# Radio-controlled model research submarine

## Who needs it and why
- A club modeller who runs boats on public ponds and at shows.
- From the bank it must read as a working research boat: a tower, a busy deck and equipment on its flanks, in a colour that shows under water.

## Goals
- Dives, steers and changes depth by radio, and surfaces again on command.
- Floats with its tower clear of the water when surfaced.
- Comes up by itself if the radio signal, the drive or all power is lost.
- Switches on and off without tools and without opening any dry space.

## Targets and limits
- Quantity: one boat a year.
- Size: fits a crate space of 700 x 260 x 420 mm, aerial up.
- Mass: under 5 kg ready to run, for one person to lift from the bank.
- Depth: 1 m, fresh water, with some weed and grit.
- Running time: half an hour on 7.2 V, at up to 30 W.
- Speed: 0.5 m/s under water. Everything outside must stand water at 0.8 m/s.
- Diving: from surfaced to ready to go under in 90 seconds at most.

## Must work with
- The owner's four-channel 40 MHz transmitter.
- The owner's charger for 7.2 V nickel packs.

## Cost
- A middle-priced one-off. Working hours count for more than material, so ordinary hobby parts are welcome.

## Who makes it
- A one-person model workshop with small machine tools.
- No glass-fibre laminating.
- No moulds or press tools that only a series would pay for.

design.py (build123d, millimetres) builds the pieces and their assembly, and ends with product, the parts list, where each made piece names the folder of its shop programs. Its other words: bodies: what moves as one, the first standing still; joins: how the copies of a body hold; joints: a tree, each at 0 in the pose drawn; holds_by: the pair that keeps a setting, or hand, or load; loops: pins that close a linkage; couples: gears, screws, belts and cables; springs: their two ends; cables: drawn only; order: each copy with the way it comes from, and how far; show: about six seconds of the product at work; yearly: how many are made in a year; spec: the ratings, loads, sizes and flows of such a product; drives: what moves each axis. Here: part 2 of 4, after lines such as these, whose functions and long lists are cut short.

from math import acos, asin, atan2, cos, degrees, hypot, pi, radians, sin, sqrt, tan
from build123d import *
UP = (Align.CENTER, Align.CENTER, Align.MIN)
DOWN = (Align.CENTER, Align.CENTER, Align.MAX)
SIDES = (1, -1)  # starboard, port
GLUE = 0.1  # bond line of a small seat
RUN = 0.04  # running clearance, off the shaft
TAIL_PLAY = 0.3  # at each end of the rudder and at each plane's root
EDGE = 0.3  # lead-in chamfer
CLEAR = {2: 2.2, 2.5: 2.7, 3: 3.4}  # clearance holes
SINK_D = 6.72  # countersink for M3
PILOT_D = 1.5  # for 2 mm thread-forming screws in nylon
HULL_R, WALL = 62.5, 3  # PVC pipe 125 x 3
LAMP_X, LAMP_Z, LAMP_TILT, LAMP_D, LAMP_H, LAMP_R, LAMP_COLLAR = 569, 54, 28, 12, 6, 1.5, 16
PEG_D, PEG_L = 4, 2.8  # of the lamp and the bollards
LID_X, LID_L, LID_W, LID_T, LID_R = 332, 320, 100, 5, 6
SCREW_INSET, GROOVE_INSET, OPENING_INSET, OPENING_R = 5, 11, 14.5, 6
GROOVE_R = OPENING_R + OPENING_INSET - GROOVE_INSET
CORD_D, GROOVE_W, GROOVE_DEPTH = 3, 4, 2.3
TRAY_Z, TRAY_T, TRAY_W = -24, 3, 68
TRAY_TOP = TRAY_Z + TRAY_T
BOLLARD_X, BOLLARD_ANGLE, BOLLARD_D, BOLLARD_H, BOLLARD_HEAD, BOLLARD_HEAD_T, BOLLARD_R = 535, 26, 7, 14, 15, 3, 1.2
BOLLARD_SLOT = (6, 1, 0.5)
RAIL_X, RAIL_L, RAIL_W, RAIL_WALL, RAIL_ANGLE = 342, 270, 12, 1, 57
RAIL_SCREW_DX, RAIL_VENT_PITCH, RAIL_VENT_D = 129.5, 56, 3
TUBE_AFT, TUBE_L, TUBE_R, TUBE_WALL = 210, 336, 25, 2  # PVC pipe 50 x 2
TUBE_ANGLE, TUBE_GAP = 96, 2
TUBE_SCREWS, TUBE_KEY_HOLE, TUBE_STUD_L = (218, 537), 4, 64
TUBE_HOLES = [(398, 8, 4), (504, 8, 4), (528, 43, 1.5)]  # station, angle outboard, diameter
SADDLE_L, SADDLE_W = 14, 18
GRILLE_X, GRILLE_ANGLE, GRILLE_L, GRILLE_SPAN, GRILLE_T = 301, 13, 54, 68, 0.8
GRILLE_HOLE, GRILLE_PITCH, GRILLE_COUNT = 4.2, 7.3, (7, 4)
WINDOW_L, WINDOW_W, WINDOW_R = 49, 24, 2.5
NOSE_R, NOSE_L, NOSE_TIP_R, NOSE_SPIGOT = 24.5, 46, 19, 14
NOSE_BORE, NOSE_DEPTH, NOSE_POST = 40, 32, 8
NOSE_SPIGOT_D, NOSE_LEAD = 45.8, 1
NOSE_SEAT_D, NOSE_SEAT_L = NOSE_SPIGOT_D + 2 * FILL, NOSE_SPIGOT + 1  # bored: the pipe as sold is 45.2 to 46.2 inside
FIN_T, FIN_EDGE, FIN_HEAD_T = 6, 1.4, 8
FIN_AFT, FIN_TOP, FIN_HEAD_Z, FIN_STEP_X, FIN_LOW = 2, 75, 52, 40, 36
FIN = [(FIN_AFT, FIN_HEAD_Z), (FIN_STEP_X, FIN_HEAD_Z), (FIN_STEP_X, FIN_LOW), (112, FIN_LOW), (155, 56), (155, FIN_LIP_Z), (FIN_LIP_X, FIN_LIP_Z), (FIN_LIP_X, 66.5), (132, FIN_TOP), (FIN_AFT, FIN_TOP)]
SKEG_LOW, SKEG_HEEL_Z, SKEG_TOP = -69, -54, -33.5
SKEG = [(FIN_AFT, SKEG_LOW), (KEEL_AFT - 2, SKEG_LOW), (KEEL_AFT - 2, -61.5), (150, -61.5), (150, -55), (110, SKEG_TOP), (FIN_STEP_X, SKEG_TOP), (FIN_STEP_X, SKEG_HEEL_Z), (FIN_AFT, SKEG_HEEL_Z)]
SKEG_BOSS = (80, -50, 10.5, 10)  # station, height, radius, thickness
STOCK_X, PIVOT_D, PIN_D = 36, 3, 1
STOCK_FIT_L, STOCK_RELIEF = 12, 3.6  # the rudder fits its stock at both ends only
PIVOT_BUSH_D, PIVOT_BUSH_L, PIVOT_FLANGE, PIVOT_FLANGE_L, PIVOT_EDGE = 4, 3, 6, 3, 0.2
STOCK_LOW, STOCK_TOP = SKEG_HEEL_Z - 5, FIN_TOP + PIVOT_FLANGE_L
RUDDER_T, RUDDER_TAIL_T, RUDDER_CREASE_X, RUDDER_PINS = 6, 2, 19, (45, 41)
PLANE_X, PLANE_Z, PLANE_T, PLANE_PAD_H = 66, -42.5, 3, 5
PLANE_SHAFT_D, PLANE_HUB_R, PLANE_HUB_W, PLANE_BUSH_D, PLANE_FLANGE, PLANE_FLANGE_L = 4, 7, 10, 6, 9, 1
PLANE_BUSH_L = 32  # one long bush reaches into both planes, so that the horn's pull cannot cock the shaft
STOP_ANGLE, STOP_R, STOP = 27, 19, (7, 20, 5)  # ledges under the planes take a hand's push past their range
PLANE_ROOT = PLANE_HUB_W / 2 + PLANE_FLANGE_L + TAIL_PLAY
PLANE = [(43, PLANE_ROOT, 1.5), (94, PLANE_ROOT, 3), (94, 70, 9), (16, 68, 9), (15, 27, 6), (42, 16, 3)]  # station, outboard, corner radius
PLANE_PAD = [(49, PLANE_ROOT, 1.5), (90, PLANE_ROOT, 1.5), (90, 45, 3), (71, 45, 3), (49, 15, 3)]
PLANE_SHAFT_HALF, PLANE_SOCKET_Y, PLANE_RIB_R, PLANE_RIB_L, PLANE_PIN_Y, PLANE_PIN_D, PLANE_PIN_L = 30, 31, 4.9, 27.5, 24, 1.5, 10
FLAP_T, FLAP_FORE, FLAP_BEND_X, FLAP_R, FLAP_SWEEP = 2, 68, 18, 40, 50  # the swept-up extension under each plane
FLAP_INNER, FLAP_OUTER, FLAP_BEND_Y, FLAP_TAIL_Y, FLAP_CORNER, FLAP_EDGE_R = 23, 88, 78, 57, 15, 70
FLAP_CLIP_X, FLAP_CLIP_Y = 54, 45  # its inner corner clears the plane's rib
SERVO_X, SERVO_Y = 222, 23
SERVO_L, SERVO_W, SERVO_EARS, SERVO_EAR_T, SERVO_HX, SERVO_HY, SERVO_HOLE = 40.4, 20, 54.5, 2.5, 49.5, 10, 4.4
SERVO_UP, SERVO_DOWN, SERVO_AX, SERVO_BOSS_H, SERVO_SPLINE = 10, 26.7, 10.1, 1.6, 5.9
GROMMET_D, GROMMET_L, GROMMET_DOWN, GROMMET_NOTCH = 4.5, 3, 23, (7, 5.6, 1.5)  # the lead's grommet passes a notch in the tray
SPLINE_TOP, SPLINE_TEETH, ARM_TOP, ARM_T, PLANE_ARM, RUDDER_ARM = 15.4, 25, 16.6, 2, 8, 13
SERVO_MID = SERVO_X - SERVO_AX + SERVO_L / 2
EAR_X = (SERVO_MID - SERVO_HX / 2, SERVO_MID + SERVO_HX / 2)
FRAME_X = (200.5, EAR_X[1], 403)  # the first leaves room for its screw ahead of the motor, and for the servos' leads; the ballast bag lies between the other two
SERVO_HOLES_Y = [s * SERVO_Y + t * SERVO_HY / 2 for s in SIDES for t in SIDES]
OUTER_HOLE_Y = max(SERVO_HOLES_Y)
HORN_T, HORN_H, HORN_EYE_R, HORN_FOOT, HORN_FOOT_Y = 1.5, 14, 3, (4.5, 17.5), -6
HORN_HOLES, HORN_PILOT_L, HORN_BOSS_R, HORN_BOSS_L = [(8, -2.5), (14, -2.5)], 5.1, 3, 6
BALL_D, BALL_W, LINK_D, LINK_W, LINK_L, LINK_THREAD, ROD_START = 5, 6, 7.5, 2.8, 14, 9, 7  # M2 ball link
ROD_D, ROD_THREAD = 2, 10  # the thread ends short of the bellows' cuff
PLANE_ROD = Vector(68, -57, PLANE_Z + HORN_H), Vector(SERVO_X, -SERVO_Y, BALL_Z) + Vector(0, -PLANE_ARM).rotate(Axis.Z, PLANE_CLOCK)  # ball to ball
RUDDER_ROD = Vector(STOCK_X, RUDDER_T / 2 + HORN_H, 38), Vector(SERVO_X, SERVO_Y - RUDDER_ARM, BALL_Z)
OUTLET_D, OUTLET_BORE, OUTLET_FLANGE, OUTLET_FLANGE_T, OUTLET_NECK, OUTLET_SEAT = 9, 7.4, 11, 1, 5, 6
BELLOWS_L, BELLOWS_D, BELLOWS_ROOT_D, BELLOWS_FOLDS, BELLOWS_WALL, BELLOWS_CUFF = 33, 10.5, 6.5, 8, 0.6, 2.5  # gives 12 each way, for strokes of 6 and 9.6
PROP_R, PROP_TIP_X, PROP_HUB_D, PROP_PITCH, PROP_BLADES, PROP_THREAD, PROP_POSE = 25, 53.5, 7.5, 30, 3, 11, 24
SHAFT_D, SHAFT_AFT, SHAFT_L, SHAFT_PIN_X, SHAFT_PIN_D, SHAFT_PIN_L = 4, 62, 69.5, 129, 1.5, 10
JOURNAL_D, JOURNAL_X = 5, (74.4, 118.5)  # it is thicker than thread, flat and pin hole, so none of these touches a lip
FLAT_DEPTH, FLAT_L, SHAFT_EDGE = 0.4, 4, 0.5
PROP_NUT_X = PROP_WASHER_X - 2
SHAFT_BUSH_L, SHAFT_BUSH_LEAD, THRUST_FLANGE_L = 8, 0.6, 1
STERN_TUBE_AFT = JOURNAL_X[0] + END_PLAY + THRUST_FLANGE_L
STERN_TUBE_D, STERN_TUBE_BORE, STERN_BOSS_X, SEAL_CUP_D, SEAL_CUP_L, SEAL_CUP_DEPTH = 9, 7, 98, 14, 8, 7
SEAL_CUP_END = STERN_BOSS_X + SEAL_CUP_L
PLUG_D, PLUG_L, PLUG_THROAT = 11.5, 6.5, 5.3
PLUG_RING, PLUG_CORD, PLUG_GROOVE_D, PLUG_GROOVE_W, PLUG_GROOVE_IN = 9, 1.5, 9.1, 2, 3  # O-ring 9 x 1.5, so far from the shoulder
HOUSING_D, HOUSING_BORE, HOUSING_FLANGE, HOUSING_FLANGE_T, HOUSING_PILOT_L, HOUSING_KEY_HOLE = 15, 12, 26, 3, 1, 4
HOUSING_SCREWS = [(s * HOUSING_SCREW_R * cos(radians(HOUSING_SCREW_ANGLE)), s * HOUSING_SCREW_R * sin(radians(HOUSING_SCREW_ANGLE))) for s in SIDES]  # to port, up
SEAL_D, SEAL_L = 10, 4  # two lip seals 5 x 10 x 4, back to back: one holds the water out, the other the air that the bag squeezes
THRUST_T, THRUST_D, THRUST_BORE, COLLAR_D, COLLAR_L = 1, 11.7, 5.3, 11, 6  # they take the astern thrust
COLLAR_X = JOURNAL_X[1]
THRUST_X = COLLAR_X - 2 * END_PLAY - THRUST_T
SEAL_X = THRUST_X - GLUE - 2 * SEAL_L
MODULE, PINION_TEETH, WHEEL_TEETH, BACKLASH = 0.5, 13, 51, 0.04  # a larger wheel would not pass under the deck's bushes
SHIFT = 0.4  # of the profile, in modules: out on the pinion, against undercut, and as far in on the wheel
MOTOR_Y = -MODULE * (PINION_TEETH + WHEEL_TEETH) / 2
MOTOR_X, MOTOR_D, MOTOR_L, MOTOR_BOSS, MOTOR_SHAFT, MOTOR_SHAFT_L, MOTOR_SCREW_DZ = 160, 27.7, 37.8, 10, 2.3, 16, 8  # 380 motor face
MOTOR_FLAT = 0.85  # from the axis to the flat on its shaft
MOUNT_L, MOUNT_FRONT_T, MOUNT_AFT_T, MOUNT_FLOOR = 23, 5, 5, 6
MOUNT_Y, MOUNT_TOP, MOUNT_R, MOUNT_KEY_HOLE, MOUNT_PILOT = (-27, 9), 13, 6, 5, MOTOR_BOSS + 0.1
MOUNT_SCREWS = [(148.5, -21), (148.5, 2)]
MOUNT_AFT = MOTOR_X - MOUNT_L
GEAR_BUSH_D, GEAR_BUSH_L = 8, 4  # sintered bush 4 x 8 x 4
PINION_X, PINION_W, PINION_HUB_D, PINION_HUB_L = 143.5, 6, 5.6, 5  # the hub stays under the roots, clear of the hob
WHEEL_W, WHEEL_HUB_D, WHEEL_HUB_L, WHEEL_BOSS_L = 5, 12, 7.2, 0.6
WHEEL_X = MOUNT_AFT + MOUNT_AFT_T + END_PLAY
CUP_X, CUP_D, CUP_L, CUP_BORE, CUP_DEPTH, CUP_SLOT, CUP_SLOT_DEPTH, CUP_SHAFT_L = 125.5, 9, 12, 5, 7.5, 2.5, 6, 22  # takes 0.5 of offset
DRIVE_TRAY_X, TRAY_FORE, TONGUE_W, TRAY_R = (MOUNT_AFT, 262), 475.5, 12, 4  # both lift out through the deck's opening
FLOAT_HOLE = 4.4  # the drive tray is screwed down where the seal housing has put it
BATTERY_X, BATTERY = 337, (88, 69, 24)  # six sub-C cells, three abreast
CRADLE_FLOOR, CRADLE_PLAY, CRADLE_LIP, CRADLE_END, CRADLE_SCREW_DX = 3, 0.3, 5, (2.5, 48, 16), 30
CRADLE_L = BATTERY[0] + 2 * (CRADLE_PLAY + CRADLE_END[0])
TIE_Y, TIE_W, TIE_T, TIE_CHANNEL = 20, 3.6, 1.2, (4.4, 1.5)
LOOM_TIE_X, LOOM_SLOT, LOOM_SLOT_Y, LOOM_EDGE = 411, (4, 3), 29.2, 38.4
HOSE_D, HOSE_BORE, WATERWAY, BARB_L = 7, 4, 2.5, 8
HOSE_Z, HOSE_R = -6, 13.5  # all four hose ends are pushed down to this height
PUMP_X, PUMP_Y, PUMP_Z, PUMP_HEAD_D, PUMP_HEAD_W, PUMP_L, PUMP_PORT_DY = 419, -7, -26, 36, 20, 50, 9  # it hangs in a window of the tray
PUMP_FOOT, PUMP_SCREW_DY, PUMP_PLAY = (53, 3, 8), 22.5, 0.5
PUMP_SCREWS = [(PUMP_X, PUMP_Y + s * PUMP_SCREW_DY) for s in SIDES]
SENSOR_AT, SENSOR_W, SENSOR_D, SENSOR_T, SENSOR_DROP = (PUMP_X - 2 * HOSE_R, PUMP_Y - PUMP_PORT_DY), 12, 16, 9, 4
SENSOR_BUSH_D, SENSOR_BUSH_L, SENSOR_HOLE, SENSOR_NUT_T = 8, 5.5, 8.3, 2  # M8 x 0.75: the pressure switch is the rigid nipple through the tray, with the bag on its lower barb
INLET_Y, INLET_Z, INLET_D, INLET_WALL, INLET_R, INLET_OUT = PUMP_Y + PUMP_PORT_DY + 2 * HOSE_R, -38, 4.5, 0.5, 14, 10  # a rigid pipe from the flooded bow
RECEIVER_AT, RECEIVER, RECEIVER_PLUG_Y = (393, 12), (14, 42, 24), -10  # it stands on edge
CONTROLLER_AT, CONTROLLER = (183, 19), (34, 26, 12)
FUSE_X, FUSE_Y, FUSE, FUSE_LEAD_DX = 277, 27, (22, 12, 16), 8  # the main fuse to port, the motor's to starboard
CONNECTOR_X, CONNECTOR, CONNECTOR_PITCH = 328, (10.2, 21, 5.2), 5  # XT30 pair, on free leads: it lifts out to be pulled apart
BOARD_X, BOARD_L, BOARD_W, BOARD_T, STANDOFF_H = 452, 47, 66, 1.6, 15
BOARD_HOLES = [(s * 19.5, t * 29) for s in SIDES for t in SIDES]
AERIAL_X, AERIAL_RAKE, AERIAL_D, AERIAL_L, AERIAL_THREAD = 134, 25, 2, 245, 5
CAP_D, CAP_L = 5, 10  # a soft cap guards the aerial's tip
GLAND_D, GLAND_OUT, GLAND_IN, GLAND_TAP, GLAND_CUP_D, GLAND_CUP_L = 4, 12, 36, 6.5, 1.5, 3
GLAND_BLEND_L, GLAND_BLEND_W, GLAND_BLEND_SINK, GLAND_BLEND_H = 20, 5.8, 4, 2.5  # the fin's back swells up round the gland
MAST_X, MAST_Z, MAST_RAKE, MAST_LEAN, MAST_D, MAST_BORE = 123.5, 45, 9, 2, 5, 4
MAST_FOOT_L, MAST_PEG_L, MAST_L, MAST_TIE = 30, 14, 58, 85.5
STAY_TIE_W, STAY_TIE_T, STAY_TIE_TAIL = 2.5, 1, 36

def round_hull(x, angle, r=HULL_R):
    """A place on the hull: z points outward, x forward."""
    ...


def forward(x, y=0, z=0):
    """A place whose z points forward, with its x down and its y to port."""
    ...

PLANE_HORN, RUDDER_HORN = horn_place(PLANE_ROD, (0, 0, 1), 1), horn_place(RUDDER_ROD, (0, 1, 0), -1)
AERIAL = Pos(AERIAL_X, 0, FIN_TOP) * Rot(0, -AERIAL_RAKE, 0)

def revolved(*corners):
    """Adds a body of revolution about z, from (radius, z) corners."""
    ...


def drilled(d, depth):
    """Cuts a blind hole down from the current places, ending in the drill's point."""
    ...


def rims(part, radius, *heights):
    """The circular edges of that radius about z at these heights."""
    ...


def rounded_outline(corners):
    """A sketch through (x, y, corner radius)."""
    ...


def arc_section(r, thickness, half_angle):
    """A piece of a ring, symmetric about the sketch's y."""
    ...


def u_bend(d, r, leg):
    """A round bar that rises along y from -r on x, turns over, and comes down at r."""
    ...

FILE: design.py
def make_bollard():
    peg, neck = (PEG_D - GLUE) / 2, BOLLARD_H - BOLLARD_HEAD_T
    with BuildPart() as bollard:
        revolved((0, -PEG_L), (peg, -PEG_L), (peg, 0), (BOLLARD_D / 2, 0), (BOLLARD_D / 2, neck), (BOLLARD_HEAD / 2, neck), (BOLLARD_HEAD / 2, BOLLARD_H), (0, BOLLARD_H))
        fillet(rims(bollard, BOLLARD_HEAD / 2, BOLLARD_H) + rims(bollard, BOLLARD_D / 2, neck), BOLLARD_R)
        chamfer(rims(bollard, peg, -PEG_L), EDGE)
        with BuildSketch(Plane.XY.offset(BOLLARD_H)):
            SlotOverall(*BOLLARD_SLOT[:2])
        extrude(amount=-BOLLARD_SLOT[2], mode=Mode.SUBTRACT)
    return bollard.part


def make_bow_lamp():
    with BuildPart() as lamp:
        Cylinder(LAMP_D / 2, LAMP_H, align=UP)
        fillet(rims(lamp, LAMP_D / 2, LAMP_H), LAMP_R)
        Cylinder(PEG_D / 2, PEG_L, align=DOWN)
        chamfer(rims(lamp, PEG_D / 2, -PEG_L), EDGE)
    return lamp.part


RAIL_VENTS = [Pos(k * RAIL_VENT_PITCH, RAIL_W / 2, RAIL_W / 2) * Rot(-90, 0, 0) for k in range(-2, 3)]


def make_step_rail():
    with BuildPart() as rail:
        with BuildSketch(Plane.XZ):
            Trapezoid(RAIL_L, RAIL_W, 45, align=(Align.CENTER, Align.MIN))
        extrude(amount=RAIL_W / 2, both=True)
        with Locations((0, 0, RAIL_W / 2)):
            Box(RAIL_L, RAIL_W - 2 * RAIL_WALL, RAIL_W - 2 * RAIL_WALL, mode=Mode.SUBTRACT)
        with Locations(*[(s * RAIL_SCREW_DX, 0) for s in SIDES]):
            Hole(CLEAR[2.5] / 2, 2 * RAIL_WALL)
        with Locations(*RAIL_VENTS):
            Hole(RAIL_VENT_D / 2, 2 * RAIL_WALL)
    return rail.part


# Side tubes


def side_tube_holes(side):
    """Place and diameter of the holes in a side tube's wall."""
    holes = TUBE_HOLES + [(x, TUBE_ANGLE - 180, CLEAR[3]) for x in TUBE_SCREWS] + [(TUBE_SCREWS[0], TUBE_ANGLE, TUBE_KEY_HOLE), (TUBE_SCREWS[1], TUBE_ANGLE, CLEAR[3])]
    return [(round_hull(x - TUBE_AFT, side * (angle - GRILLE_ANGLE), TUBE_R), d) for x, angle, d in holes]


def make_side_tube_starboard():
    with BuildPart() as tube:
        with BuildSketch(Plane.YZ):
            Circle(TUBE_R)
            Circle(TUBE_R - TUBE_WALL, mode=Mode.SUBTRACT)
        extrude(amount=TUBE_L)
        with Locations(forward(TUBE_L)):
            Cylinder(NOSE_SEAT_D / 2, NOSE_SEAT_L, align=DOWN, mode=Mode.SUBTRACT)
        with BuildSketch():
            with Locations((GRILLE_X - TUBE_AFT, 0)):
                RectangleRounded(WINDOW_L, WINDOW_W, WINDOW_R)
        extrude(amount=TUBE_R, mode=Mode.SUBTRACT)
        for place, d in side_tube_holes(1):
            with Locations(place):
                Hole(d / 2, 2 * TUBE_WALL)
    return tube.part


def make_side_tube_port():
    with BuildPart() as tube:
        add(make_side_tube_starboard())
        mirror(about=Plane.XZ, mode=Mode.REPLACE)
    return tube.part


def nose_flank():
    """The radius that meets the tip's, and the (radius, z) where it does."""
    flank = ((NOSE_L - NOSE_TIP_R) ** 2 / (NOSE_R - NOSE_TIP_R) + NOSE_R + NOSE_TIP_R) / 2
    turn = asin((NOSE_L - NOSE_TIP_R) / (flank - NOSE_TIP_R))
    return flank, (NOSE_R - flank * (1 - cos(turn)), flank * sin(turn))


def make_nose():
    spigot = NOSE_SPIGOT_D / 2
    flank, blend = nose_flank()
    with BuildPart() as nose:
        with BuildSketch(Plane.XZ):
            with BuildLine():
                RadiusArc((NOSE_R, 0), blend, -flank)
                RadiusArc(blend, (0, NOSE_L), -NOSE_TIP_R)
                Polyline((0, NOSE_L), (0, -NOSE_SPIGOT), (spigot, -NOSE_SPIGOT), (spigot, 0), (NOSE_R, 0))
            make_face()
        revolve(axis=Axis.Z)
        chamfer(rims(nose, spigot, -NOSE_SPIGOT), NOSE_LEAD)
        with Locations((0, 0, -NOSE_SPIGOT)):
            Cylinder(NOSE_BORE / 2, NOSE_DEPTH, align=UP, mode=Mode.SUBTRACT)
        with Locations((0, 0, NOSE_DEPTH - NOSE_SPIGOT)):
            Sphere(NOSE_BORE / 2, arc_size1=0, align=UP, mode=Mode.SUBTRACT)
        with Locations(Pos(0, 0, TUBE_SCREWS[1] - TUBE_AFT - TUBE_L) * Rot(0, 90, 0)):
            Cylinder(NOSE_POST / 2, NOSE_BORE + 2)  # the stud clamps through this post
            Hole(CLEAR[3] / 2 + 0.1)
    return nose.part


def grille_holes():
    """Along the tube, and round it in the flat."""
    along, across = GRILLE_COUNT
    return [((i - (along - 1) / 2) * GRILLE_PITCH, (k - (across - 1) / 2) * GRILLE_PITCH) for i in range(along) for k in range(across)]


def make_grille():
    with BuildPart() as grille:
        extrude(Plane.YZ * arc_section(TUBE_R, GRILLE_T, GRILLE_SPAN / 2), GRILLE_L / 2, both=True)
        with Locations(*[round_hull(x, degrees(y / (TUBE_R + GRILLE_T / 2)), TUBE_R) for x, y in grille_holes()]):
            Box(GRILLE_HOLE, GRILLE_HOLE, 4 * GRILLE_T, mode=Mode.SUBTRACT)
    return grille.part


def make_saddle():
    with BuildPart() as saddle:
        with BuildSketch(Plane.YZ):
            Rectangle(SADDLE_W, 10)
            with Locations((0, -HULL_R)):
                Circle(HULL_R, mode=Mode.SUBTRACT)
            with Locations((0, TUBE_GAP + TUBE_R)):
                Circle(TUBE_R, mode=Mode.SUBTRACT)
        extrude(amount=SADDLE_L / 2, both=True)
        Hole(CLEAR[3] / 2 + 0.1)
    return saddle.part


# Tail


def blade(corners, thickness, edge):
    """An upright plate with rounded edges."""
    with BuildPart() as plate:
        extrude(Plane.XZ * rounded_outline(corners), thickness / 2, both=True)
        fillet([e for face in plate.faces().filter_by(Axis.Y) for e in face.edges()], edge)
    return plate.part


def make_fin():
    with BuildPart() as fin:
        add(blade([(x, z, r) for (x, z), r in zip(FIN, (2, 0, 2, 5, 2, 0, 1.5, 1.5, 40, 4))], FIN_T, FIN_EDGE))
        add(blade([(FIN_AFT + 0.5, FIN_HEAD_Z + 0.5, 2), (52, FIN_HEAD_Z + 0.5, 2), (52, FIN_TOP - 0.5, 2), (FIN_AFT + 0.5, FIN_TOP - 0.5, 4)], FIN_HEAD_T, FIN_EDGE))
        with BuildSketch(Plane.XY.offset(FIN_TOP - GLAND_BLEND_SINK)), Locations((AERIAL_X + GLAND_BLEND_SINK * tan(radians(AERIAL_RAKE)), 0)):
            Ellipse(GLAND_BLEND_L / 2, GLAND_BLEND_W / 2)
        with BuildSketch(AERIAL * Pos(0, 0, GLAND_BLEND_H)):
            Circle(GLAND_BLEND_W / 2)
        loft()
        with Locations((STOCK_X, 0, FIN_TOP)):
            Hole(PIVOT_BUSH_D / 2, FIN_TOP - FIN_HEAD_Z + 1)
        with Locations(AERIAL):
            Hole(GLAND_D / 2 + GLUE, GLAND_IN)
    return fin.part


def make_skeg():
    x, z, r, thickness = SKEG_BOSS
    with BuildPart() as skeg:
        add(blade([(x, z, r) for (x, z), r in zip(SKEG, (4, 2, 0, 2, 2, 5, 2, 0, 2))], FIN_T, FIN_EDGE))
        add(blade([(FIN_AFT + 0.5, SKEG_LOW + 0.5, 4), (42, SKEG_LOW + 0.5, 2), (42, SKEG_HEEL_Z - 0.5, 2), (FIN_AFT + 0.5, SKEG_HEEL_Z - 0.5, 2)], FIN_HEAD_T, FIN_EDGE))
        with Locations(Pos(x, 0, z) * Rot(90, 0, 0)):
            Cylinder(r, thickness)
        fillet([e for face in skeg.faces().filter_by(Axis.Y).sort_by(Axis.Y) if abs(face.center().Y) > FIN_HEAD_T / 2 + 0.1 for e in face.edges()], FIN_EDGE)
        with Locations((STOCK_X, 0, SKEG_LOW)):
            Hole(PIVOT_BUSH_D / 2, SKEG_HEEL_Z - SKEG_LOW + 1)
        with Locations(Pos(PLANE_X, 0, PLANE_Z) * Rot(90, 0, 0)):
            Cylinder(PLANE_HUB_R, PLANE_HUB_W)
            Hole(PLANE_BUSH_D / 2)
        with Locations(*[Pos(PLANE_X, 0, PLANE_Z) * Rot(0, s * STOP_ANGLE, 0) * Pos(s * STOP_R, 0, -PLANE_T) for s in SIDES]):
            Box(*STOP, align=DOWN)
    return skeg.part


PIVOT_BUSH = PIVOT_D, PIVOT_BUSH_D - GLUE, PIVOT_BUSH_L - GLUE, PIVOT_FLANGE, PIVOT_FLANGE_L
THRUST_BUSH = JOURNAL_D, STERN_TUBE_BORE - RUN, SHAFT_BUSH_L, STERN_TUBE_D, THRUST_FLANGE_L


def flanged_bush(bore, shank, length, flange, flange_length):
    """It is bonded into a reamed seat."""
    with BuildPart() as bush:
        Cylinder(flange / 2, flange_length, align=UP)
        Cylinder(shank / 2, length, align=DOWN)
        Hole(bore / 2)
        chamfer(rims(bush, flange / 2, flange_length) + rims(bush, shank / 2, -length), PIVOT_EDGE)
    return bush.part


def make_pivot_bush():
    return flanged_bush(*PIVOT_BUSH)


def make_plane_bush():
    """Its collar stops on the skeg's hub, and the planes' sockets end on its two faces."""
    r = (PLANE_BUSH_D - RUN) / 2
    with BuildPart() as bush:
        Cylinder(r, PLANE_BUSH_L)
        with Locations((0, 0, PLANE_HUB_W / 2)):
            Cylinder(PLANE_FLANGE / 2, PLANE_FLANGE_L, align=UP)
        Hole(PLANE_SHAFT_D / 2)
        chamfer(rims(bush, r, *[s * PLANE_BUSH_L / 2 for s in SIDES]), PIVOT_EDGE)
    return bush.part


STOCK_FITS = SKEG_HEEL_Z + PIVOT_FLANGE_L + TAIL_PLAY, FIN_HEAD_Z - PIVOT_FLANGE_L - TAIL_PLAY  # the floors of the rudder's notches


def make_rudder():
    low, high = SKEG_HEEL_Z + 1, FIN_HEAD_Z - 1
    with BuildPart() as rudder:
        with BuildSketch(Plane.XY.offset(low)):
            with BuildLine():
                tail = FIN_AFT + RUDDER_TAIL_T / 2
                for s in SIDES:
                    Polyline((tail, s * RUDDER_TAIL_T / 2), (RUDDER_CREASE_X, s * RUDDER_T / 2), (STOCK_X, s * RUDDER_T / 2))
                ThreePointArc((STOCK_X, RUDDER_T / 2), (STOCK_X + RUDDER_T / 2, 0), (STOCK_X, -RUDDER_T / 2))
                ThreePointArc((tail, RUDDER_TAIL_T / 2), (FIN_AFT, 0), (tail, -RUDDER_TAIL_T / 2))
            make_face()
        extrude(amount=high - low)
        with Locations((STOCK_X, 0, SKEG_HEEL_Z), (STOCK_X, 0, FIN_HEAD_Z)):
            Box(PIVOT_FLANGE + 1.2, 2 * RUDDER_T, 2 * (PIVOT_FLANGE_L + TAIL_PLAY), mode=Mode.SUBTRACT)  # notches for the bushes
        with Locations((STOCK_X, 0, 0)):
            Hole(PIVOT_D / 2)
        with Locations((STOCK_X, 0, STOCK_FITS[0] + STOCK_FIT_L)):
            Cylinder(STOCK_RELIEF / 2, STOCK_FITS[1] - STOCK_FITS[0] - 2 * STOCK_FIT_L, align=UP, mode=Mode.SUBTRACT)
        with Locations(*[Pos(STOCK_X, 0, z) * Rot(90, 0, 0) for z in RUDDER_PINS]):
            Hole(PIN_D / 2)
        with Locations(*[RUDDER_HORN * Pos(x, y) for x, y in HORN_HOLES]):
            Hole(PILOT_D / 2, HORN_PILOT_L)
    return rudder.part


RUDDER_STOCK = PIVOT_D, STOCK_LOW, STOCK_TOP, PIN_D, RUDDER_PINS
PLANE_SHAFT = PLANE_SHAFT_D, -PLANE_SHAFT_HALF, PLANE_SHAFT_HALF, PLANE_PIN_D, (-PLANE_PIN_Y, PLANE_PIN_Y)


def pinned_shaft(d, low, high, pin, pins):
    r = (d - RUN) / 2
    with BuildPart() as shaft:
        with Locations((0, 0, low)):
            Cylinder(r, high - low, align=UP)
        chamfer(rims(shaft, r, low, high), EDGE)
        with Locations(*[Pos(0, 0, z) * Rot(90, 0, 0) for z in pins]):
            Hole(pin / 2)
    return shaft.part


def make_rudder_stock():
    return pinned_shaft(*RUDDER_STOCK)


def make_plane_shaft():
    return pinned_shaft(*PLANE_SHAFT)


def make_plane_port():
    with BuildPart() as plane:
        extrude(Pos(0, 0, PLANE_Z) * rounded_outline(PLANE), -PLANE_T)
        fillet(plane.faces().sort_by(Axis.Z)[-1].edges(), 1.2)
        extrude(Pos(0, 0, PLANE_Z - PLANE_T) * rounded_outline(PLANE_PAD), PLANE_T + PLANE_PAD_H)
        fillet(plane.faces().sort_by(Axis.Z)[-1].edges(), 1.2)
        with Locations(Pos(PLANE_X, PLANE_ROOT, PLANE_Z) * Rot(90, 0, 0)):
            Cylinder(PLANE_RIB_R, PLANE_RIB_L, align=DOWN)  # rib under the shaft
            Hole(PLANE_BUSH_D / 2 + TAIL_PLAY, PLANE_BUSH_L / 2 + TAIL_PLAY - PLANE_ROOT)
            drilled(PLANE_SHAFT_D, PLANE_SOCKET_Y - PLANE_ROOT)
        with Locations((PLANE_X, PLANE_PIN_Y, PLANE_Z)):
            Hole(PLANE_PIN_D / 2)
    return plane.part


def make_plane_starboard():
    with BuildPart() as plane:
        add(make_plane_port())
        mirror(about=Plane.XZ, mode=Mode.REPLACE)
        with BuildSketch(PLANE_HORN):
            SlotArc(Edge.make_line(*HORN_HOLES), 2 * HORN_BOSS_R)  # boss for the horn's screws
        extrude(amount=-HORN_BOSS_L)
        with Locations(*[PLANE_HORN * Pos(x, y) for x, y in HORN_HOLES]):
            Hole(PILOT_D / 2, HORN_PILOT_L)
    return plane.part


FLAP_ARC = radians(FLAP_SWEEP) * (FLAP_R + FLAP_T / 2)  # length of the swept part in the flat
FLAP_FLAT = [(FLAP_BEND_X, FLAP_INNER, 0), (FLAP_CLIP_X, FLAP_INNER, 2), (FLAP_FORE, FLAP_CLIP_Y, 2), (FLAP_FORE, FLAP_OUTER, FLAP_CORNER), (FLAP_BEND_X, FLAP_BEND_Y, 0)]


def flap_edge():
    """The outer edge of the swept part, in the flat."""
    with BuildLine() as edge:
        RadiusArc((FLAP_BEND_X, FLAP_BEND_Y), (FLAP_BEND_X - FLAP_ARC, FLAP_TAIL_Y), -FLAP_EDGE_R)
    return edge.edge()


def make_extension_port():
    with BuildPart() as flap:
        for k in range(9):
            x, y, _ = flap_edge() @ (k / 8)
            turn = FLAP_SWEEP * (FLAP_BEND_X - x) / FLAP_ARC
            with BuildSketch(Pos(FLAP_BEND_X, 0, FLAP_R) * Rot(0, turn, 0) * Pos(0, FLAP_INNER, -FLAP_R) * Plane.YZ.location):
                Rectangle(y - FLAP_INNER, FLAP_T, align=(Align.MIN, Align.MAX))
        loft()
        extrude(rounded_outline(FLAP_FLAT), -FLAP_T)
    return flap.part


def make_extension_starboard():
    with BuildPart() as flap:
        add(make_extension_port())
        mirror(about=Plane.XZ, mode=Mode.REPLACE)
    return flap.part


# Linkages


def horn_side():
    """The horn seen from the side, with y up."""
    aft, fore = HORN_FOOT
    knee = 4 * HORN_T
    with BuildSketch() as side:
        with BuildLine():
            Polyline((aft, knee), (aft, 0), (fore, 0), (fore, knee))
            touches = []
            for x, sense in ((aft, -1), (fore, 1)):
                turn = atan2(knee - HORN_H, x) + sense * acos(HORN_EYE_R / hypot(x, knee - HORN_H))
                touches.append((HORN_EYE_R * cos(turn), HORN_H + HORN_EYE_R * sin(turn)))
                Line((x, knee), touches[-1])
            ThreePointArc(touches[0], (-HORN_EYE_R, HORN_H), touches[1])
        make_face()
        with Locations((0, HORN_H)):
            Circle(CLEAR[2] / 2, mode=Mode.SUBTRACT)
    return side.sketch


def make_horn():
    face, top = BALL_W / 2, HORN_H + 2 * HORN_EYE_R
    section = [(HORN_FOOT_Y, 0, 0), (face + HORN_T, 0, 2 * HORN_T), (face + HORN_T, top, 0), (face, top, 0), (face, HORN_T, HORN_T), (HORN_FOOT_Y, HORN_T, 0)]
    with BuildPart() as horn:
        extrude(Plane.YZ * rounded_outline(section), top, both=True)
        extrude(Plane.XZ * horn_side(), top, both=True, mode=Mode.INTERSECT)
        with Locations(*HORN_HOLES):
            Hole(CLEAR[2] / 2, 2 * HORN_T)
    return horn.part


def rod_length(rod):
    return round((rod[1] - rod[0]).length - 2 * ROD_START)


def wire(d, length):
    with BuildPart() as rod:
        Cylinder(d / 2, length, align=UP)
    return rod.part


def make_plane_rod():
    return wire(ROD_D, rod_length(PLANE_ROD))


def make_rudder_rod():
    return wire(ROD_D, rod_length(RUDDER_ROD))


def make_bellows_spigot():
    with BuildPart() as spigot:
        Cylinder(OUTLET_D / 2, OUTLET_SEAT, align=UP)
        Cylinder(OUTLET_FLANGE / 2, OUTLET_FLANGE_T, align=DOWN)
        Cylinder(OUTLET_D / 2, OUTLET_FLANGE_T + OUTLET_NECK, align=DOWN)
        Hole(OUTLET_BORE / 2)
        chamfer(rims(spigot, OUTLET_D / 2, OUTLET_SEAT, -OUTLET_FLANGE_T - OUTLET_NECK), EDGE)
    return spigot.part


# Propeller drive


def make_stern_tube():
    length = STERN_BOSS_X - STERN_TUBE_AFT
    with BuildPart() as tube:
        Cylinder(STERN_TUBE_D / 2, length, align=DOWN)
        Cylinder(SEAL_CUP_D / 2, SEAL_CUP_L, align=UP)
        with Locations((0, 0, SEAL_CUP_L)):
            CounterBoreHole(STERN_TUBE_BORE / 2, PLUG_D / 2, SEAL_CUP_DEPTH)
        chamfer(rims(tube, STERN_TUBE_D / 2, -length), EDGE)
        chamfer(rims(tube, PLUG_D / 2, SEAL_CUP_L), 2 * EDGE)
    return tube.part


def make_shaft_bush():
    r = (STERN_TUBE_BORE - RUN) / 2  # bonded: a press fit would strain the thin tube
    with BuildPart() as bush:
        Cylinder(r, SHAFT_BUSH_L, align=UP)
        Hole(JOURNAL_D / 2)
        chamfer(rims(bush, r, 0), EDGE)
        chamfer(rims(bush, JOURNAL_D / 2, SHAFT_BUSH_L), SHAFT_BUSH_LEAD)
    return bush.part


def make_thrust_bush():
    return flanged_bush(*THRUST_BUSH)


HOUSING_L = MOUNT_AFT - SEAL_CUP_END
HOUSING_KEY_HOLES = [x - SEAL_CUP_END for x in (COLLAR_X + COLLAR_L / 2, SHAFT_PIN_X)]  # for set screw and drive pin; a leaking seal shows here


def make_seal_housing():
    """Its z is the shaft, from the shoulder that stops on the stern tube's cup; x points to port and y up."""
    plug, top = (PLUG_D - RUN) / 2, HOUSING_L + HOUSING_PILOT_L - GLUE
    with BuildPart() as housing:
        Cylinder((HOUSING_D - RUN) / 2, top, align=UP)
        Cylinder(plug, PLUG_L, align=DOWN)
        with Locations((0, 0, HOUSING_L)):
            Cylinder(HOUSING_FLANGE / 2, HOUSING_FLANGE_T, align=DOWN)
        chamfer(rims(housing, plug, -PLUG_L) + rims(housing, (HOUSING_D - RUN) / 2, top), EDGE)
        with Locations((0, 0, -PLUG_GROOVE_IN)):
            add(sleeve(PLUG_GROOVE_D, HOUSING_D, PLUG_GROOVE_W, Align.CENTER), mode=Mode.SUBTRACT)
        with Locations((0, 0, top)):
            Hole(HOUSING_BORE / 2, top + SEAL_CUP_END - THRUST_X)
            CounterBoreHole(PLUG_THROAT / 2, SEAL_D / 2, top + SEAL_CUP_END - SEAL_X)
        chamfer(rims(housing, SEAL_D / 2, THRUST_X - SEAL_CUP_END), EDGE)
        with Locations(*HOUSING_SCREWS):
            Hole(CLEAR[2.5] / 2)
        with Locations(*[Pos(0, 0, z) * Rot(90, 0, 0) for z in HOUSING_KEY_HOLES]):
            Hole(HOUSING_KEY_HOLE / 2)
    return housing.part


def flat(z):
    """Cuts the flat for a set screw, on the shaft's -x side."""
    with Locations((FLAT_DEPTH - (SHAFT_D - RUN) / 2, 0, z)):
        Box(SHAFT_D, 2 * SHAFT_D, FLAT_L, align=(Align.MAX, Align.CENTER, Align.CENTER), mode=Mode.SUBTRACT)


def set_screw_hole(z, reach, d=3):
    with Locations(Pos(0, 0, z) * Rot(0, -90, 0)):
        Cylinder(d / 2, reach, align=UP, mode=Mode.SUBTRACT)


def make_propeller_shaft():
    r = (SHAFT_D - RUN) / 2
    with BuildPart() as shaft:
        Cylinder(r, SHAFT_L, align=UP)  # M4 for the propeller at z = 0
        chamfer(rims(shaft, r, 0, SHAFT_L), SHAFT_EDGE)
        with Locations((0, 0, JOURNAL_X[0] - SHAFT_AFT)):
            Cylinder((JOURNAL_D - RUN) / 2, JOURNAL_X[1] - JOURNAL_X[0], align=UP)
        chamfer(rims(shaft, (JOURNAL_D - RUN) / 2, JOURNAL_X[1] - SHAFT_AFT), PIVOT_EDGE)  # the lips go on over this edge
        flat(COLLAR_X + COLLAR_L / 2 - SHAFT_AFT)
        with Locations(Pos(0, 0, SHAFT_PIN_X - SHAFT_AFT) * Rot(0, 90, 0)):
            Hole(SHAFT_PIN_D / 2)
    return shaft.part


def make_thrust_washer():
    with BuildPart() as washer:
        Cylinder(THRUST_D / 2, THRUST_T, align=UP)
        Hole(THRUST_BORE / 2)
    return washer.part


def make_collar():
    with BuildPart() as collar:
        Cylinder(COLLAR_D / 2, COLLAR_L, align=UP)
        Hole(SHAFT_D / 2)
        chamfer(rims(collar, COLLAR_D / 2, 0, COLLAR_L), EDGE)
        set_screw_hole(COLLAR_L / 2, COLLAR_D)
    return collar.part


def make_cup_shaft():
    r = (SHAFT_D - RUN) / 2
    with BuildPart() as shaft:
        Cylinder(CUP_D / 2, CUP_L, align=UP)
        Cylinder(r, CUP_L + CUP_SHAFT_L, align=UP)
        with Locations(Rot(180, 0, 0)):
            drilled(CUP_BORE, CUP_DEPTH)
        chamfer(rims(shaft, r, CUP_L + CUP_SHAFT_L) + rims(shaft, CUP_D / 2, 0), EDGE)
        Box(2 * CUP_D, CUP_SLOT, 2 * CUP_SLOT_DEPTH, mode=Mode.SUBTRACT)  # takes the propeller shaft's pin
        flat(WHEEL_X + WHEEL_HUB_L / 2 - CUP_X)
    return shaft.part

def gear_outline(teeth, shift):
    """Involute teeth at 20 degrees, the first on x."""
    pitch = MODULE * teeth / 2
    base, tip, root = pitch * cos(radians(20)), pitch + (1 + shift) * MODULE, pitch - (1.25 - shift) * MODULE
    thickness = (pi / 2 + 2 * shift * tan(radians(20))) * MODULE - BACKLASH

    def involute(r):
        angle = acos(min(base / r, 1))
        return tan(angle) - angle

    def flank(r, tooth, sense):
        angle = 2 * pi * tooth / teeth + sense * (thickness / (2 * pitch) + involute(pitch) - involute(r))
        return r * cos(angle), r * sin(angle)

    start = max(base, root)
    with BuildSketch() as outline:
        with BuildLine():
            for k in range(teeth):
                for sense in SIDES:
                    ThreePointArc(*[flank(r, k, sense) for r in (start, (start + tip) / 2, tip)])
                    if start > root:
                        Line(flank(root, k, sense), flank(start, k, sense))
                RadiusArc(flank(tip, k, -1), flank(tip, k, 1), -tip)
                RadiusArc(flank(root, k, 1), flank(root, k + 1, -1), -root)
        make_face()
    return outline.sketch


def make_pinion():
    with BuildPart() as pinion:
        Cylinder(PINION_HUB_D / 2, PINION_HUB_L, align=UP)
        chamfer(rims(pinion, PINION_HUB_D / 2, 0), EDGE)
        extrude(Pos(0, 0, PINION_HUB_L) * gear_outline(PINION_TEETH, SHIFT), PINION_W)
        Hole(MOTOR_SHAFT / 2)
        set_screw_hole(PINION_HUB_L / 2, PINION_HUB_D, 2)
    return pinion.part


def make_gear_wheel():
    with BuildPart() as wheel:
        Cylinder(WHEEL_HUB_D / 2, WHEEL_HUB_L + WHEEL_W + WHEEL_BOSS_L, align=UP)
        chamfer(rims(wheel, WHEEL_HUB_D / 2, 0), EDGE)
        extrude(Pos(0, 0, WHEEL_HUB_L) * gear_outline(WHEEL_TEETH, -SHIFT), WHEEL_W)
        Hole(SHAFT_D / 2)
        set_screw_hole(WHEEL_HUB_L / 2, WHEEL_HUB_D)
    return wheel.part


def mount_outline():
    left, right = MOUNT_Y
    return rounded_outline([(left, TRAY_TOP, 0), (right, TRAY_TOP, 0), (right, MOUNT_TOP, MOUNT_R), (left, MOUNT_TOP, MOUNT_R)])


def make_motor_mount():
    """Its z is the propeller's axis, from the aft face; x points to port and y up."""
    with BuildPart() as mount:
        extrude(mount_outline(), MOUNT_L)
        with Locations((0, TRAY_TOP + MOUNT_FLOOR, MOUNT_AFT_T)):
            Box(100, 100, MOUNT_L - MOUNT_AFT_T - MOUNT_FRONT_T, align=(Align.CENTER, Align.MIN, Align.MIN), mode=Mode.SUBTRACT)  # room for the gears
        with Locations(Rot(180, 0, 0)):
            CounterBoreHole(GEAR_BUSH_D / 2, HOUSING_D / 2, HOUSING_PILOT_L)
        with Locations(*HOUSING_SCREWS):
            Hole(2.5 / 2, MOUNT_AFT_T + 1)
        with Locations((MOTOR_Y, 0)):
            Hole(MOUNT_PILOT / 2)
        with Locations(*[Pos(MOTOR_Y, s * MOTOR_SCREW_DZ) * Rot(180, 0, 0) for s in SIDES]):
            CounterBoreHole(CLEAR[2.5] / 2, MOUNT_KEY_HOLE / 2, MOUNT_AFT_T + 1)
        with Locations(*[Pos(y, TRAY_TOP, x - MOUNT_AFT) * Rot(90, 0, 0) for x, y in MOUNT_SCREWS]):
            Hole(3 / 2, MOUNT_FLOOR + 1)
    return mount.part


# Trays and board


def drive_tray_outline():
    aft, fore = DRIVE_TRAY_X
    with BuildSketch() as outline:
        with Locations(((aft + fore) / 2, 0)):
            RectangleRounded(fore - aft, TRAY_W, TRAY_R)
        with Locations(*[(SERVO_MID, s * (SERVO_Y + 2)) for s in SIDES]):
            Rectangle(SERVO_L + 0.6, SERVO_W + 4.6, mode=Mode.SUBTRACT)
        with Locations(*[(SERVO_MID - SERVO_L / 2 - 0.3, s * SERVO_Y) for s in SIDES]):
            RectangleRounded(*GROMMET_NOTCH, mode=Mode.SUBTRACT)
        with Locations((fore, 0)):
            Rectangle(2 * (fore - FRAME_X[1] + 7), TONGUE_W + 2, mode=Mode.SUBTRACT)  # for the other tray's tongue
        with Locations((FRAME_X[0], 0), *[(FRAME_X[1], y) for y in SERVO_HOLES_Y]):
            Circle(FLOAT_HOLE / 2, mode=Mode.SUBTRACT)
    return outline.sketch


def make_drive_tray():
    with BuildPart() as tray:
        extrude(drive_tray_outline(), TRAY_T)
        with Locations(*[Pos(x, y) * Rot(180, 0, 0) for x, y in MOUNT_SCREWS]):
            CounterSinkHole(CLEAR[3] / 2, SINK_D / 2, counter_sink_angle=90)
        with Locations(*[(EAR_X[0], y) for y in SERVO_HOLES_Y]):
            Hole(3 / 2)
    return tray.part


TRAY_SCREWS = [(FRAME_X[1], 0), *[(FRAME_X[2], s * OUTER_HOLE_Y) for s in SIDES]]
CRADLE_SCREWS = [(BATTERY_X + s * CRADLE_SCREW_DX, 0) for s in SIDES]
STANDOFFS = [(BOARD_X + x, y) for x, y in BOARD_HOLES]


def equipment_tray_outline():
    aft, reach = DRIVE_TRAY_X[1] + 1, PUMP_L + PUMP_PLAY
    with BuildSketch() as outline:
        with Locations(((aft + TRAY_FORE) / 2, 0)):
            RectangleRounded(TRAY_FORE - aft, TRAY_W, TRAY_R)
        with Locations((FRAME_X[1] + 3, 0)):
            RectangleRounded(17, TONGUE_W, 2)
        with Locations(*TRAY_SCREWS, *STANDOFFS):
            Circle(CLEAR[3] / 2, mode=Mode.SUBTRACT)
        with Locations((PUMP_X, PUMP_Y)):  # the pump's window
            Rectangle(PUMP_HEAD_W + 2 * PUMP_PLAY, PUMP_HEAD_D + 2 * PUMP_PLAY, mode=Mode.SUBTRACT)
            Rectangle(reach, MOTOR_D + 2 * PUMP_PLAY, align=(Align.MIN, Align.CENTER), mode=Mode.SUBTRACT)
        with Locations(SENSOR_AT):
            Circle(SENSOR_HOLE / 2, mode=Mode.SUBTRACT)
        with Locations((PUMP_X, INLET_Y + HOSE_D)):  # for the inlet pipe
            SlotCenterToCenter(2 * HOSE_D, HOSE_D, rotation=90, mode=Mode.SUBTRACT)
        with Locations(*[(LOOM_TIE_X, s * LOOM_SLOT_Y) for s in SIDES]):
            Rectangle(*LOOM_SLOT, mode=Mode.SUBTRACT)
    return outline.sketch


def make_equipment_tray():
    with BuildPart() as tray:
        extrude(equipment_tray_outline(), TRAY_T)
        with Locations(*PUMP_SCREWS):
            Hole(2.5 / 2)
        with Locations(*CRADLE_SCREWS):
            Hole(3 / 2)
    return tray.part


def battery_section(grow=0):
    _, width, height = BATTERY
    with BuildSketch() as section:
        RectangleRounded(width + 2 * grow, height + 2 * grow, height / 2 - 0.5 + grow)
    return section.sketch


def make_battery_cradle():
    """Two end walls and two lips hold the pack clear of the tray; its ties run through channels underneath."""
    with BuildPart() as cradle:
        Box(CRADLE_L, TRAY_W, CRADLE_FLOOR + CRADLE_LIP, align=UP)
        extrude(Pos(0, 0, CRADLE_FLOOR + BATTERY[2] / 2 + CRADLE_PLAY) * (Plane.YZ * battery_section(CRADLE_PLAY)), CRADLE_L, both=True, mode=Mode.SUBTRACT)
        with Locations(*[(s * (CRADLE_L - CRADLE_END[0]) / 2, 0, CRADLE_FLOOR) for s in SIDES]):
            Box(*CRADLE_END, align=UP)
        with Locations(*[(0, s * TIE_Y) for s in SIDES]):
            Box(CRADLE_L, *TIE_CHANNEL, align=UP, mode=Mode.SUBTRACT)
        with Locations(*[(x - BATTERY_X, y, CRADLE_FLOOR) for x, y in CRADLE_SCREWS]):
            CounterSinkHole(CLEAR[3] / 2, SINK_D / 2, counter_sink_angle=90)
    return cradle.part


def make_control_board():
    with BuildPart() as board:
        with BuildSketch():
            Rectangle(BOARD_L, BOARD_W)
            with Locations(*BOARD_HOLES):
                Circle(3.2 / 2, mode=Mode.SUBTRACT)
        extrude(amount=BOARD_T)
    return board.part


# Aerial


def make_aerial():
    return wire(AERIAL_D, AERIAL_L)


def make_aerial_gland():
    with BuildPart() as gland:
        with Locations((0, 0, GLAND_OUT)):
            Cylinder(GLAND_D / 2, GLAND_OUT + GLAND_IN, align=DOWN)
            drilled(AERIAL_D, GLAND_TAP)
        with Locations(Pos(0, 0, -GLAND_IN) * Rot(180, 0, 0)):
            drilled(GLAND_CUP_D, GLAND_CUP_L)  # solder cup
        chamfer(rims(gland, GLAND_D / 2, GLAND_OUT, -GLAND_IN), EDGE)
    return gland.part


def make_mast_foot():
    peg = (MAST_BORE - GLUE) / 2
    with BuildPart() as foot:
        Cylinder(MAST_D / 2, MAST_FOOT_L, align=UP)
        Cylinder(peg, MAST_FOOT_L + MAST_PEG_L, align=UP)
        chamfer(rims(foot, MAST_D / 2, 0) + rims(foot, peg, MAST_FOOT_L + MAST_PEG_L), EDGE)
    return foot.part


def make_mast():
    return sleeve(MAST_BORE, MAST_D, MAST_L)


# Bought parts


def sleeve(bore, d, length, align=UP):
    with BuildPart() as ring:
        Cylinder(d / 2, length, align=align)
        Hole(bore / 2)
    return ring.part


def screw(kind, d, length):
    """Pan, button and socket heads bear on z = 0; a countersunk head, a set screw and a rod end there."""
    with BuildPart() as part:
        Cylinder(d / 2, length, align=DOWN)
        chamfer(rims(part, d / 2, -length), 0.12 * d)
        top = 0
        if kind == "countersunk":
            Cone(d / 2, 1.12 * d, 0.62 * d, align=DOWN)
        elif kind == "rod":
            return part.part
        elif kind != "set":
            r, top, edge = {"pan": ({2: 2, 2.5: 2.5, 3: 2.8, 4: 4}[d], 0.8 * d, 0.45 * d), "button": (0.95 * d, 0.55 * d, 0.45 * d), "socket": (0.75 * d + 0.4 + 0.1 * (d > 2), d, 0.1 * d)}[kind]
            Cylinder(r, top, align=UP)
            fillet(rims(part, r, top), edge)
        with BuildSketch(Plane.XY.offset(top)):
            if kind == "pan":
                Rectangle(d, 0.25 * d)
                Rectangle(0.25 * d, d)
            else:
                RegularPolygon({"socket": 0.4, "set": 0.25}.get(kind, 0.33) * d, 6, major_radius=False)
        extrude(amount=-0.4 * d, mode=Mode.SUBTRACT)
    return part.part


def forming_screw(d, length):
    """A pan-head screw for plastics; its head bears on z = 0."""
    r, top = 0.95 * d, 0.83 * d
    with BuildPart() as part:
        revolved((0, -length), (0.1 * d, -length), (d / 2, 0.8 * d - length), (d / 2, 0), (r, 0), (r, top), (0, top))
        fillet(rims(part, r, top), 0.4 * d)
        with BuildSketch(Plane.XY.offset(top)):
            Rectangle(d, 0.25 * d)
            Rectangle(0.25 * d, d)
        extrude(amount=-0.4 * d, mode=Mode.SUBTRACT)
    return part.part


def hexagon(d, flats, height):
    with BuildPart() as nut:
        with BuildSketch():
            RegularPolygon(flats / 2, 6, major_radius=False)
            Circle(d / 2, mode=Mode.SUBTRACT)
        extrude(amount=height)
    return nut.part


def block(size, edge):
    with BuildPart() as case:
        Box(*size, align=UP)
        fillet(case.edges().filter_by(Axis.Z), edge)
    return case.part


def make_speed_controller():
    length, _, height = CONTROLLER
    with BuildPart() as controller:
        add(block(CONTROLLER, 2))
        with Locations((0, 0, height)), GridLocations(0, 3.4, 1, 7):
            Box(length, 1.8, 3, align=DOWN, mode=Mode.SUBTRACT)  # cooling fins
    return controller.part


def make_receiver():
    with BuildPart() as receiver:
        add(block(RECEIVER, 2))
        with Locations((0, 13, RECEIVER[2])):
            add(block((4.6, 11, 5), 2.2))  # crystal
        with Locations((2, RECEIVER_PLUG_Y, RECEIVER[2])):
            Box(6, 17.5, 0.5, align=DOWN, mode=Mode.SUBTRACT)  # its plug
    return receiver.part


def make_fuse_holder():
    with BuildPart() as holder:
        add(block(FUSE, 3))
        with Locations((0, 0, FUSE[2])):
            add(block((11, 4, 4), 0.8))  # the fuse's grip
    return holder.part


def make_propeller():
    """Its z is the shaft, with the hub's face on z = 0; left-handed, so that going ahead tightens it on its M4 thread."""
    length = PROP_NUT_X - PROP_TIP_X
    with BuildPart() as one_blade:
        for r, chord in ((2.8, 7), (7, 10.5), (12, 14.5), (17, 15), (21, 11.5), (23.8, 6), (PROP_R - 0.1, 1.6)):
            rise = atan2(PROP_PITCH, 2 * pi * r)
            with BuildSketch(Plane((r, 0, -5 - r / 5), x_dir=(0, cos(rise), -sin(rise)), z_dir=(1, 0, 0))):
                Ellipse(chord / 2, 0.9 - r / 45)
        loft()
    with BuildPart() as propeller:
        with BuildSketch(Plane.XZ):
            with BuildLine():
                Polyline((0, -length), (0, 0), (PROP_HUB_D / 2, 0), (PROP_HUB_D / 2, -12))
                TangentArc((PROP_HUB_D / 2, -12), (0, -length), tangent=(0, -1))
            make_face()
        revolve(axis=Axis.Z)
        with PolarLocations(0, PROP_BLADES):
            add(one_blade.part)
        Hole(SHAFT_D / 2, PROP_THREAD)
    return propeller.part


def make_lip_seal():
    """Its open side, which takes the pressure, lies on z = 0."""
    lip, seat = JOURNAL_D / 2 - 0.1, SEAL_D / 2 + 0.1
    with BuildPart() as seal:
        revolved((seat, 0), (seat, SEAL_L), (lip + 0.6, SEAL_L), (lip, 1.4), (lip, 1), (lip + 0.4, 0.3), (lip + 1, 0.3), (lip + 1.3, SEAL_L - 1), (SEAL_D / 2 - 0.8, SEAL_L - 1), (SEAL_D / 2 - 0.8, 0))
    return seal.part


def make_motor():
    """The face lies on z = 0 and the shaft points to +z."""
    with BuildPart() as motor:
        Cylinder(MOTOR_D / 2, MOTOR_L - 5.5, align=DOWN)
        fillet(rims(motor, MOTOR_D / 2, 0), 0.9)
        Cylinder(MOTOR_D / 2 - 0.5, MOTOR_L, align=DOWN)
        Cylinder(MOTOR_BOSS / 2, 2, align=UP)
        Cylinder(MOTOR_BOSS / 2, MOTOR_L + 2.5, align=DOWN)
        Hole(MOTOR_SHAFT / 2 + 0.02, 3)
        with Locations(*[(s * MOTOR_SCREW_DZ, 0) for s in SIDES]):
            Hole(2.5 / 2, 4)
        with Locations(*[(0, s * 9, -MOTOR_L) for s in SIDES]):
            Box(2.8, 0.4, 5, align=DOWN)  # terminals
        with Locations(*[(0, s * MOTOR_D / 2, -8) for s in SIDES]):
            Box(10, 4, 8, mode=Mode.SUBTRACT)  # cooling windows
    return motor.part


def make_motor_shaft():
    with BuildPart() as shaft:
        with Locations((0, 0, MOTOR_SHAFT_L)):
            Cylinder(MOTOR_SHAFT / 2 - 0.01, MOTOR_SHAFT_L + 2.9, align=DOWN)
        with Locations((MOTOR_FLAT, 0, MOTOR_SHAFT_L)):
            Box(MOTOR_SHAFT, MOTOR_SHAFT, 10, align=(Align.MIN, Align.CENTER, Align.MAX), mode=Mode.SUBTRACT)
    return shaft.part


def make_servo_case():
    """The ears lie on z = 0, the output's axis is z, and the case reaches forward."""
    mid = SERVO_L / 2 - SERVO_AX
    with BuildPart() as case:
        with BuildSketch(Plane.XY.offset(-SERVO_DOWN)), Locations((mid, 0)):
            RectangleRounded(SERVO_L, SERVO_W, 1)
        extrude(amount=SERVO_UP + SERVO_DOWN)
        with BuildSketch(), Locations((mid, 0)):
            RectangleRounded(SERVO_EARS, SERVO_W, 1.6)
            with GridLocations(SERVO_HX, SERVO_HY, 2, 2):
                Circle(SERVO_HOLE / 2, mode=Mode.SUBTRACT)
        extrude(amount=SERVO_EAR_T)
        for x, r in ((0, 6.5), (8, 5)):
            with Locations((x, 0, SERVO_UP)):
                Cylinder(r, SERVO_BOSS_H, align=UP)
        with Locations((0, 0, SERVO_UP + SERVO_BOSS_H)):
            Hole(SERVO_SPLINE / 2 + 0.05, 3)
        with Locations(forward(-SERVO_AX, 0, -GROMMET_DOWN)):
            Cylinder(GROMMET_D / 2, GROMMET_L, align=DOWN)
    return case.part


def make_servo_output():
    with BuildPart() as output:
        with Locations((0, 0, SPLINE_TOP)):
            Cylinder(SERVO_SPLINE / 2, SPLINE_TOP - SERVO_UP + 1.3, align=DOWN)
            Hole(3 / 2, 5.5)
    return output.part


def make_servo_arm():
    """It sits on the output's teeth and points to starboard."""
    with BuildPart() as arm:
        with Locations((0, 0, ARM_TOP)):
            Cylinder(SERVO_SPLINE / 2 + 1.2, ARM_TOP - SERVO_UP - SERVO_BOSS_H - 0.5, align=DOWN)
        with BuildSketch(Plane.XY.offset(ARM_TOP)):
            SlotCenterPoint((0, -RUDDER_ARM / 2), (0, 0), 5.5)
            with Locations((0, -PLANE_ARM), (0, -RUDDER_ARM)):
                Circle(2.05 / 2, mode=Mode.SUBTRACT)
        extrude(amount=-ARM_T)
        with Locations(Rot(180, 0, 0)):
            CounterBoreHole(3.1 / 2, SERVO_SPLINE / 2, SPLINE_TOP)
    return arm.part


def make_link_ball():
    with BuildPart() as ball:
        Sphere(BALL_D / 2)
        Cylinder(1.5, BALL_W)
        Hole(2.05 / 2)
    return ball.part


def make_link_eye():
    """The shank lies along x."""
    with BuildPart() as eye:
        Cylinder(LINK_D / 2, LINK_W)
        with Locations(forward(LINK_D / 2 - 0.8)):
            Cone(1.3, 2, 3, align=UP)
        with Locations(forward(LINK_L)):
            Cylinder(2, LINK_L - LINK_D / 2 - 2.2, align=DOWN)
            Hole(ROD_D / 2, LINK_THREAD - 0.5)
        Sphere(BALL_D / 2 + 0.03, mode=Mode.SUBTRACT)
    return eye.part


def make_bellows():
    """From the cuff on the rod, at z = 0, to the cuff on the spigot."""
    start, end = BELLOWS_CUFF + BELLOWS_WALL, BELLOWS_L - OUTLET_NECK - BELLOWS_WALL
    step = (end - start) / (2 * BELLOWS_FOLDS)
    folds = [((BELLOWS_D if k % 2 else BELLOWS_ROOT_D) / 2, start + k * step) for k in range(1, 2 * BELLOWS_FOLDS)]
    small, large = ROD_D / 2 - 0.1, OUTLET_D / 2 - 0.05
    outside = [(small + 1, 0), (small + 1, BELLOWS_CUFF), (BELLOWS_D / 2 - 1, BELLOWS_CUFF), *folds, (large + 0.8, end), (large + 0.8, BELLOWS_L)]
    inside = [(small, 0), (small, start), (BELLOWS_D / 2 - 1.3, start), *[(r - 0.8, z) for r, z in folds], (large, end + 0.3), (large, BELLOWS_L)]
    with BuildPart() as bellows:
        revolved(*outside, *inside[::-1])
    return bellows.part


def make_gasket():
    with BuildPart() as gasket:
        with BuildSketch(mode=Mode.PRIVATE) as path:
            RectangleRounded(LID_L - 2 * GROOVE_INSET, LID_W - 2 * GROOVE_INSET, GROOVE_R)
        with BuildSketch(Plane(path.wire() @ 0, z_dir=path.wire() % 0)):
            Circle(CORD_D / 2)
        sweep(path=path.wire())
    return gasket.part


def make_battery():
    length, width, height = BATTERY
    with BuildPart() as battery:
        extrude(Plane.YZ * battery_section(), length / 2, both=True)
        with Locations(*[forward(0, s * width / 6, t * (height / 2 + 2.5)) for s in SIDES for t in SIDES]):
            Cylinder(5, length, mode=Mode.SUBTRACT)  # the sleeve sinks in between the rows of cells
    return battery.part


def make_battery_tie():
    """Lengthwise round cradle and battery, from the cradle's underside."""
    top = CRADLE_FLOOR + BATTERY[2]
    half = [(CRADLE_L / 2, TIE_CHANNEL[1]), (CRADLE_L / 2, CRADLE_FLOOR + CRADLE_END[2]), (BATTERY[0] / 2, top)]
    with BuildPart() as tie:
        with BuildSketch(Plane.XZ):
            inside = Polygon(*half, *[(-x, z) for x, z in half[::-1]], align=None)
            offset(amount=TIE_T)
            add(inside, mode=Mode.SUBTRACT)
        extrude(amount=TIE_W / 2, both=True)
        with Locations((BATTERY[0] / 4, 0, top)):
            Box(6.4, 6, 4.6, align=UP)
    return tie.part


def make_loom_tie():
    """Through the tray's slot and round the leads beside its port edge, from the tray's underside."""
    inner = LOOM_SLOT_Y + LOOM_SLOT[1] / 2
    with BuildPart() as tie:
        for grow, mode in ((STAY_TIE_T, Mode.ADD), (0, Mode.SUBTRACT)):
            corners = [(inner - grow, -grow, grow), (LOOM_EDGE + grow, -grow, 1 + grow), (LOOM_EDGE + grow, TRAY_T + grow, 1 + grow), (inner - grow, TRAY_T + grow, grow)]
            extrude(Plane.YZ * rounded_outline(corners), STAY_TIE_W / 2, both=True, mode=mode)
        with Locations((0, TRAY_W / 2, TRAY_T + STAY_TIE_T / 2)):
            Box(4.5, 5, 4, align=UP)
    return tie.part


def make_aerial_cap():
    """The aerial's tip lies on z = 0."""
    with BuildPart() as cap:
        with Locations((0, 0, CAP_D / 2)):
            Cylinder(CAP_D / 2, CAP_L, align=DOWN)
        fillet(rims(cap, CAP_D / 2, CAP_D / 2), CAP_D / 2 - 0.3)
        Cylinder(AERIAL_D / 2 - 0.1, CAP_L, align=DOWN, mode=Mode.SUBTRACT)
    return cap.part


def make_connector_half():
    """From the parting face, along y."""
    width, length, height = CONNECTOR
    with BuildPart() as half:
        with BuildSketch(Plane.XZ):
            RectangleRounded(width, height, 1.2, align=(Align.CENTER, Align.MIN))
        extrude(amount=-length / 2)
    return half.part


def barb(place):
    """Adds a hose tail along z."""
    with Locations(place):
        Cylinder(HOSE_BORE / 2, BARB_L, align=UP)
        with Locations((0, 0, BARB_L - 4)):
            Cone(HOSE_BORE / 2 + 0.4, HOSE_BORE / 2, 4, align=UP)


def make_pump():
    """Its z is the rotor's axis, from the middle of the head, with the motor toward -z; both ports point up, along y."""
    shoulder, floor = HOSE_Z - PUMP_Z, TRAY_TOP - PUMP_Z
    with BuildPart() as pump:
        Cylinder(PUMP_HEAD_D / 2, PUMP_HEAD_W)
        Cylinder(MOTOR_D / 2, PUMP_L, align=DOWN)  # gearbox and motor
        with Locations((0, floor)):
            Box(*PUMP_FOOT, align=(Align.CENTER, Align.MIN, Align.CENTER))
        with Locations(*[Pos(s * PUMP_SCREW_DY, floor) * Rot(90, 0, 0) for s in SIDES]):
            Hole(CLEAR[2.5] / 2, PUMP_FOOT[1] + 1)
        for s in SIDES:
            port = Pos(s * PUMP_PORT_DY, shoulder) * Rot(-90, 0, 0)
            with Locations(port):
                Cylinder(HOSE_D / 2, shoulder, align=DOWN)
            barb(port)
        with Locations(Pos(0, shoulder + BARB_L) * Rot(180, 0, 0)):
            add(u_bend(WATERWAY, PUMP_PORT_DY, shoulder + BARB_L), mode=Mode.SUBTRACT)
        with Locations((0, 0, PUMP_HEAD_W / 2)):
            CounterBoreHole(2.02, 13, 5, 10)
    return pump.part


def make_pump_rotor():
    with BuildPart() as rotor:
        with Locations((0, 0, PUMP_HEAD_W / 2)):
            Cylinder(2, 9.9, align=DOWN)
            Cylinder(9, 1.5, align=DOWN)
            with PolarLocations(8.5, 3):
                Cylinder(4, 4.9, align=DOWN)
    return rotor.part
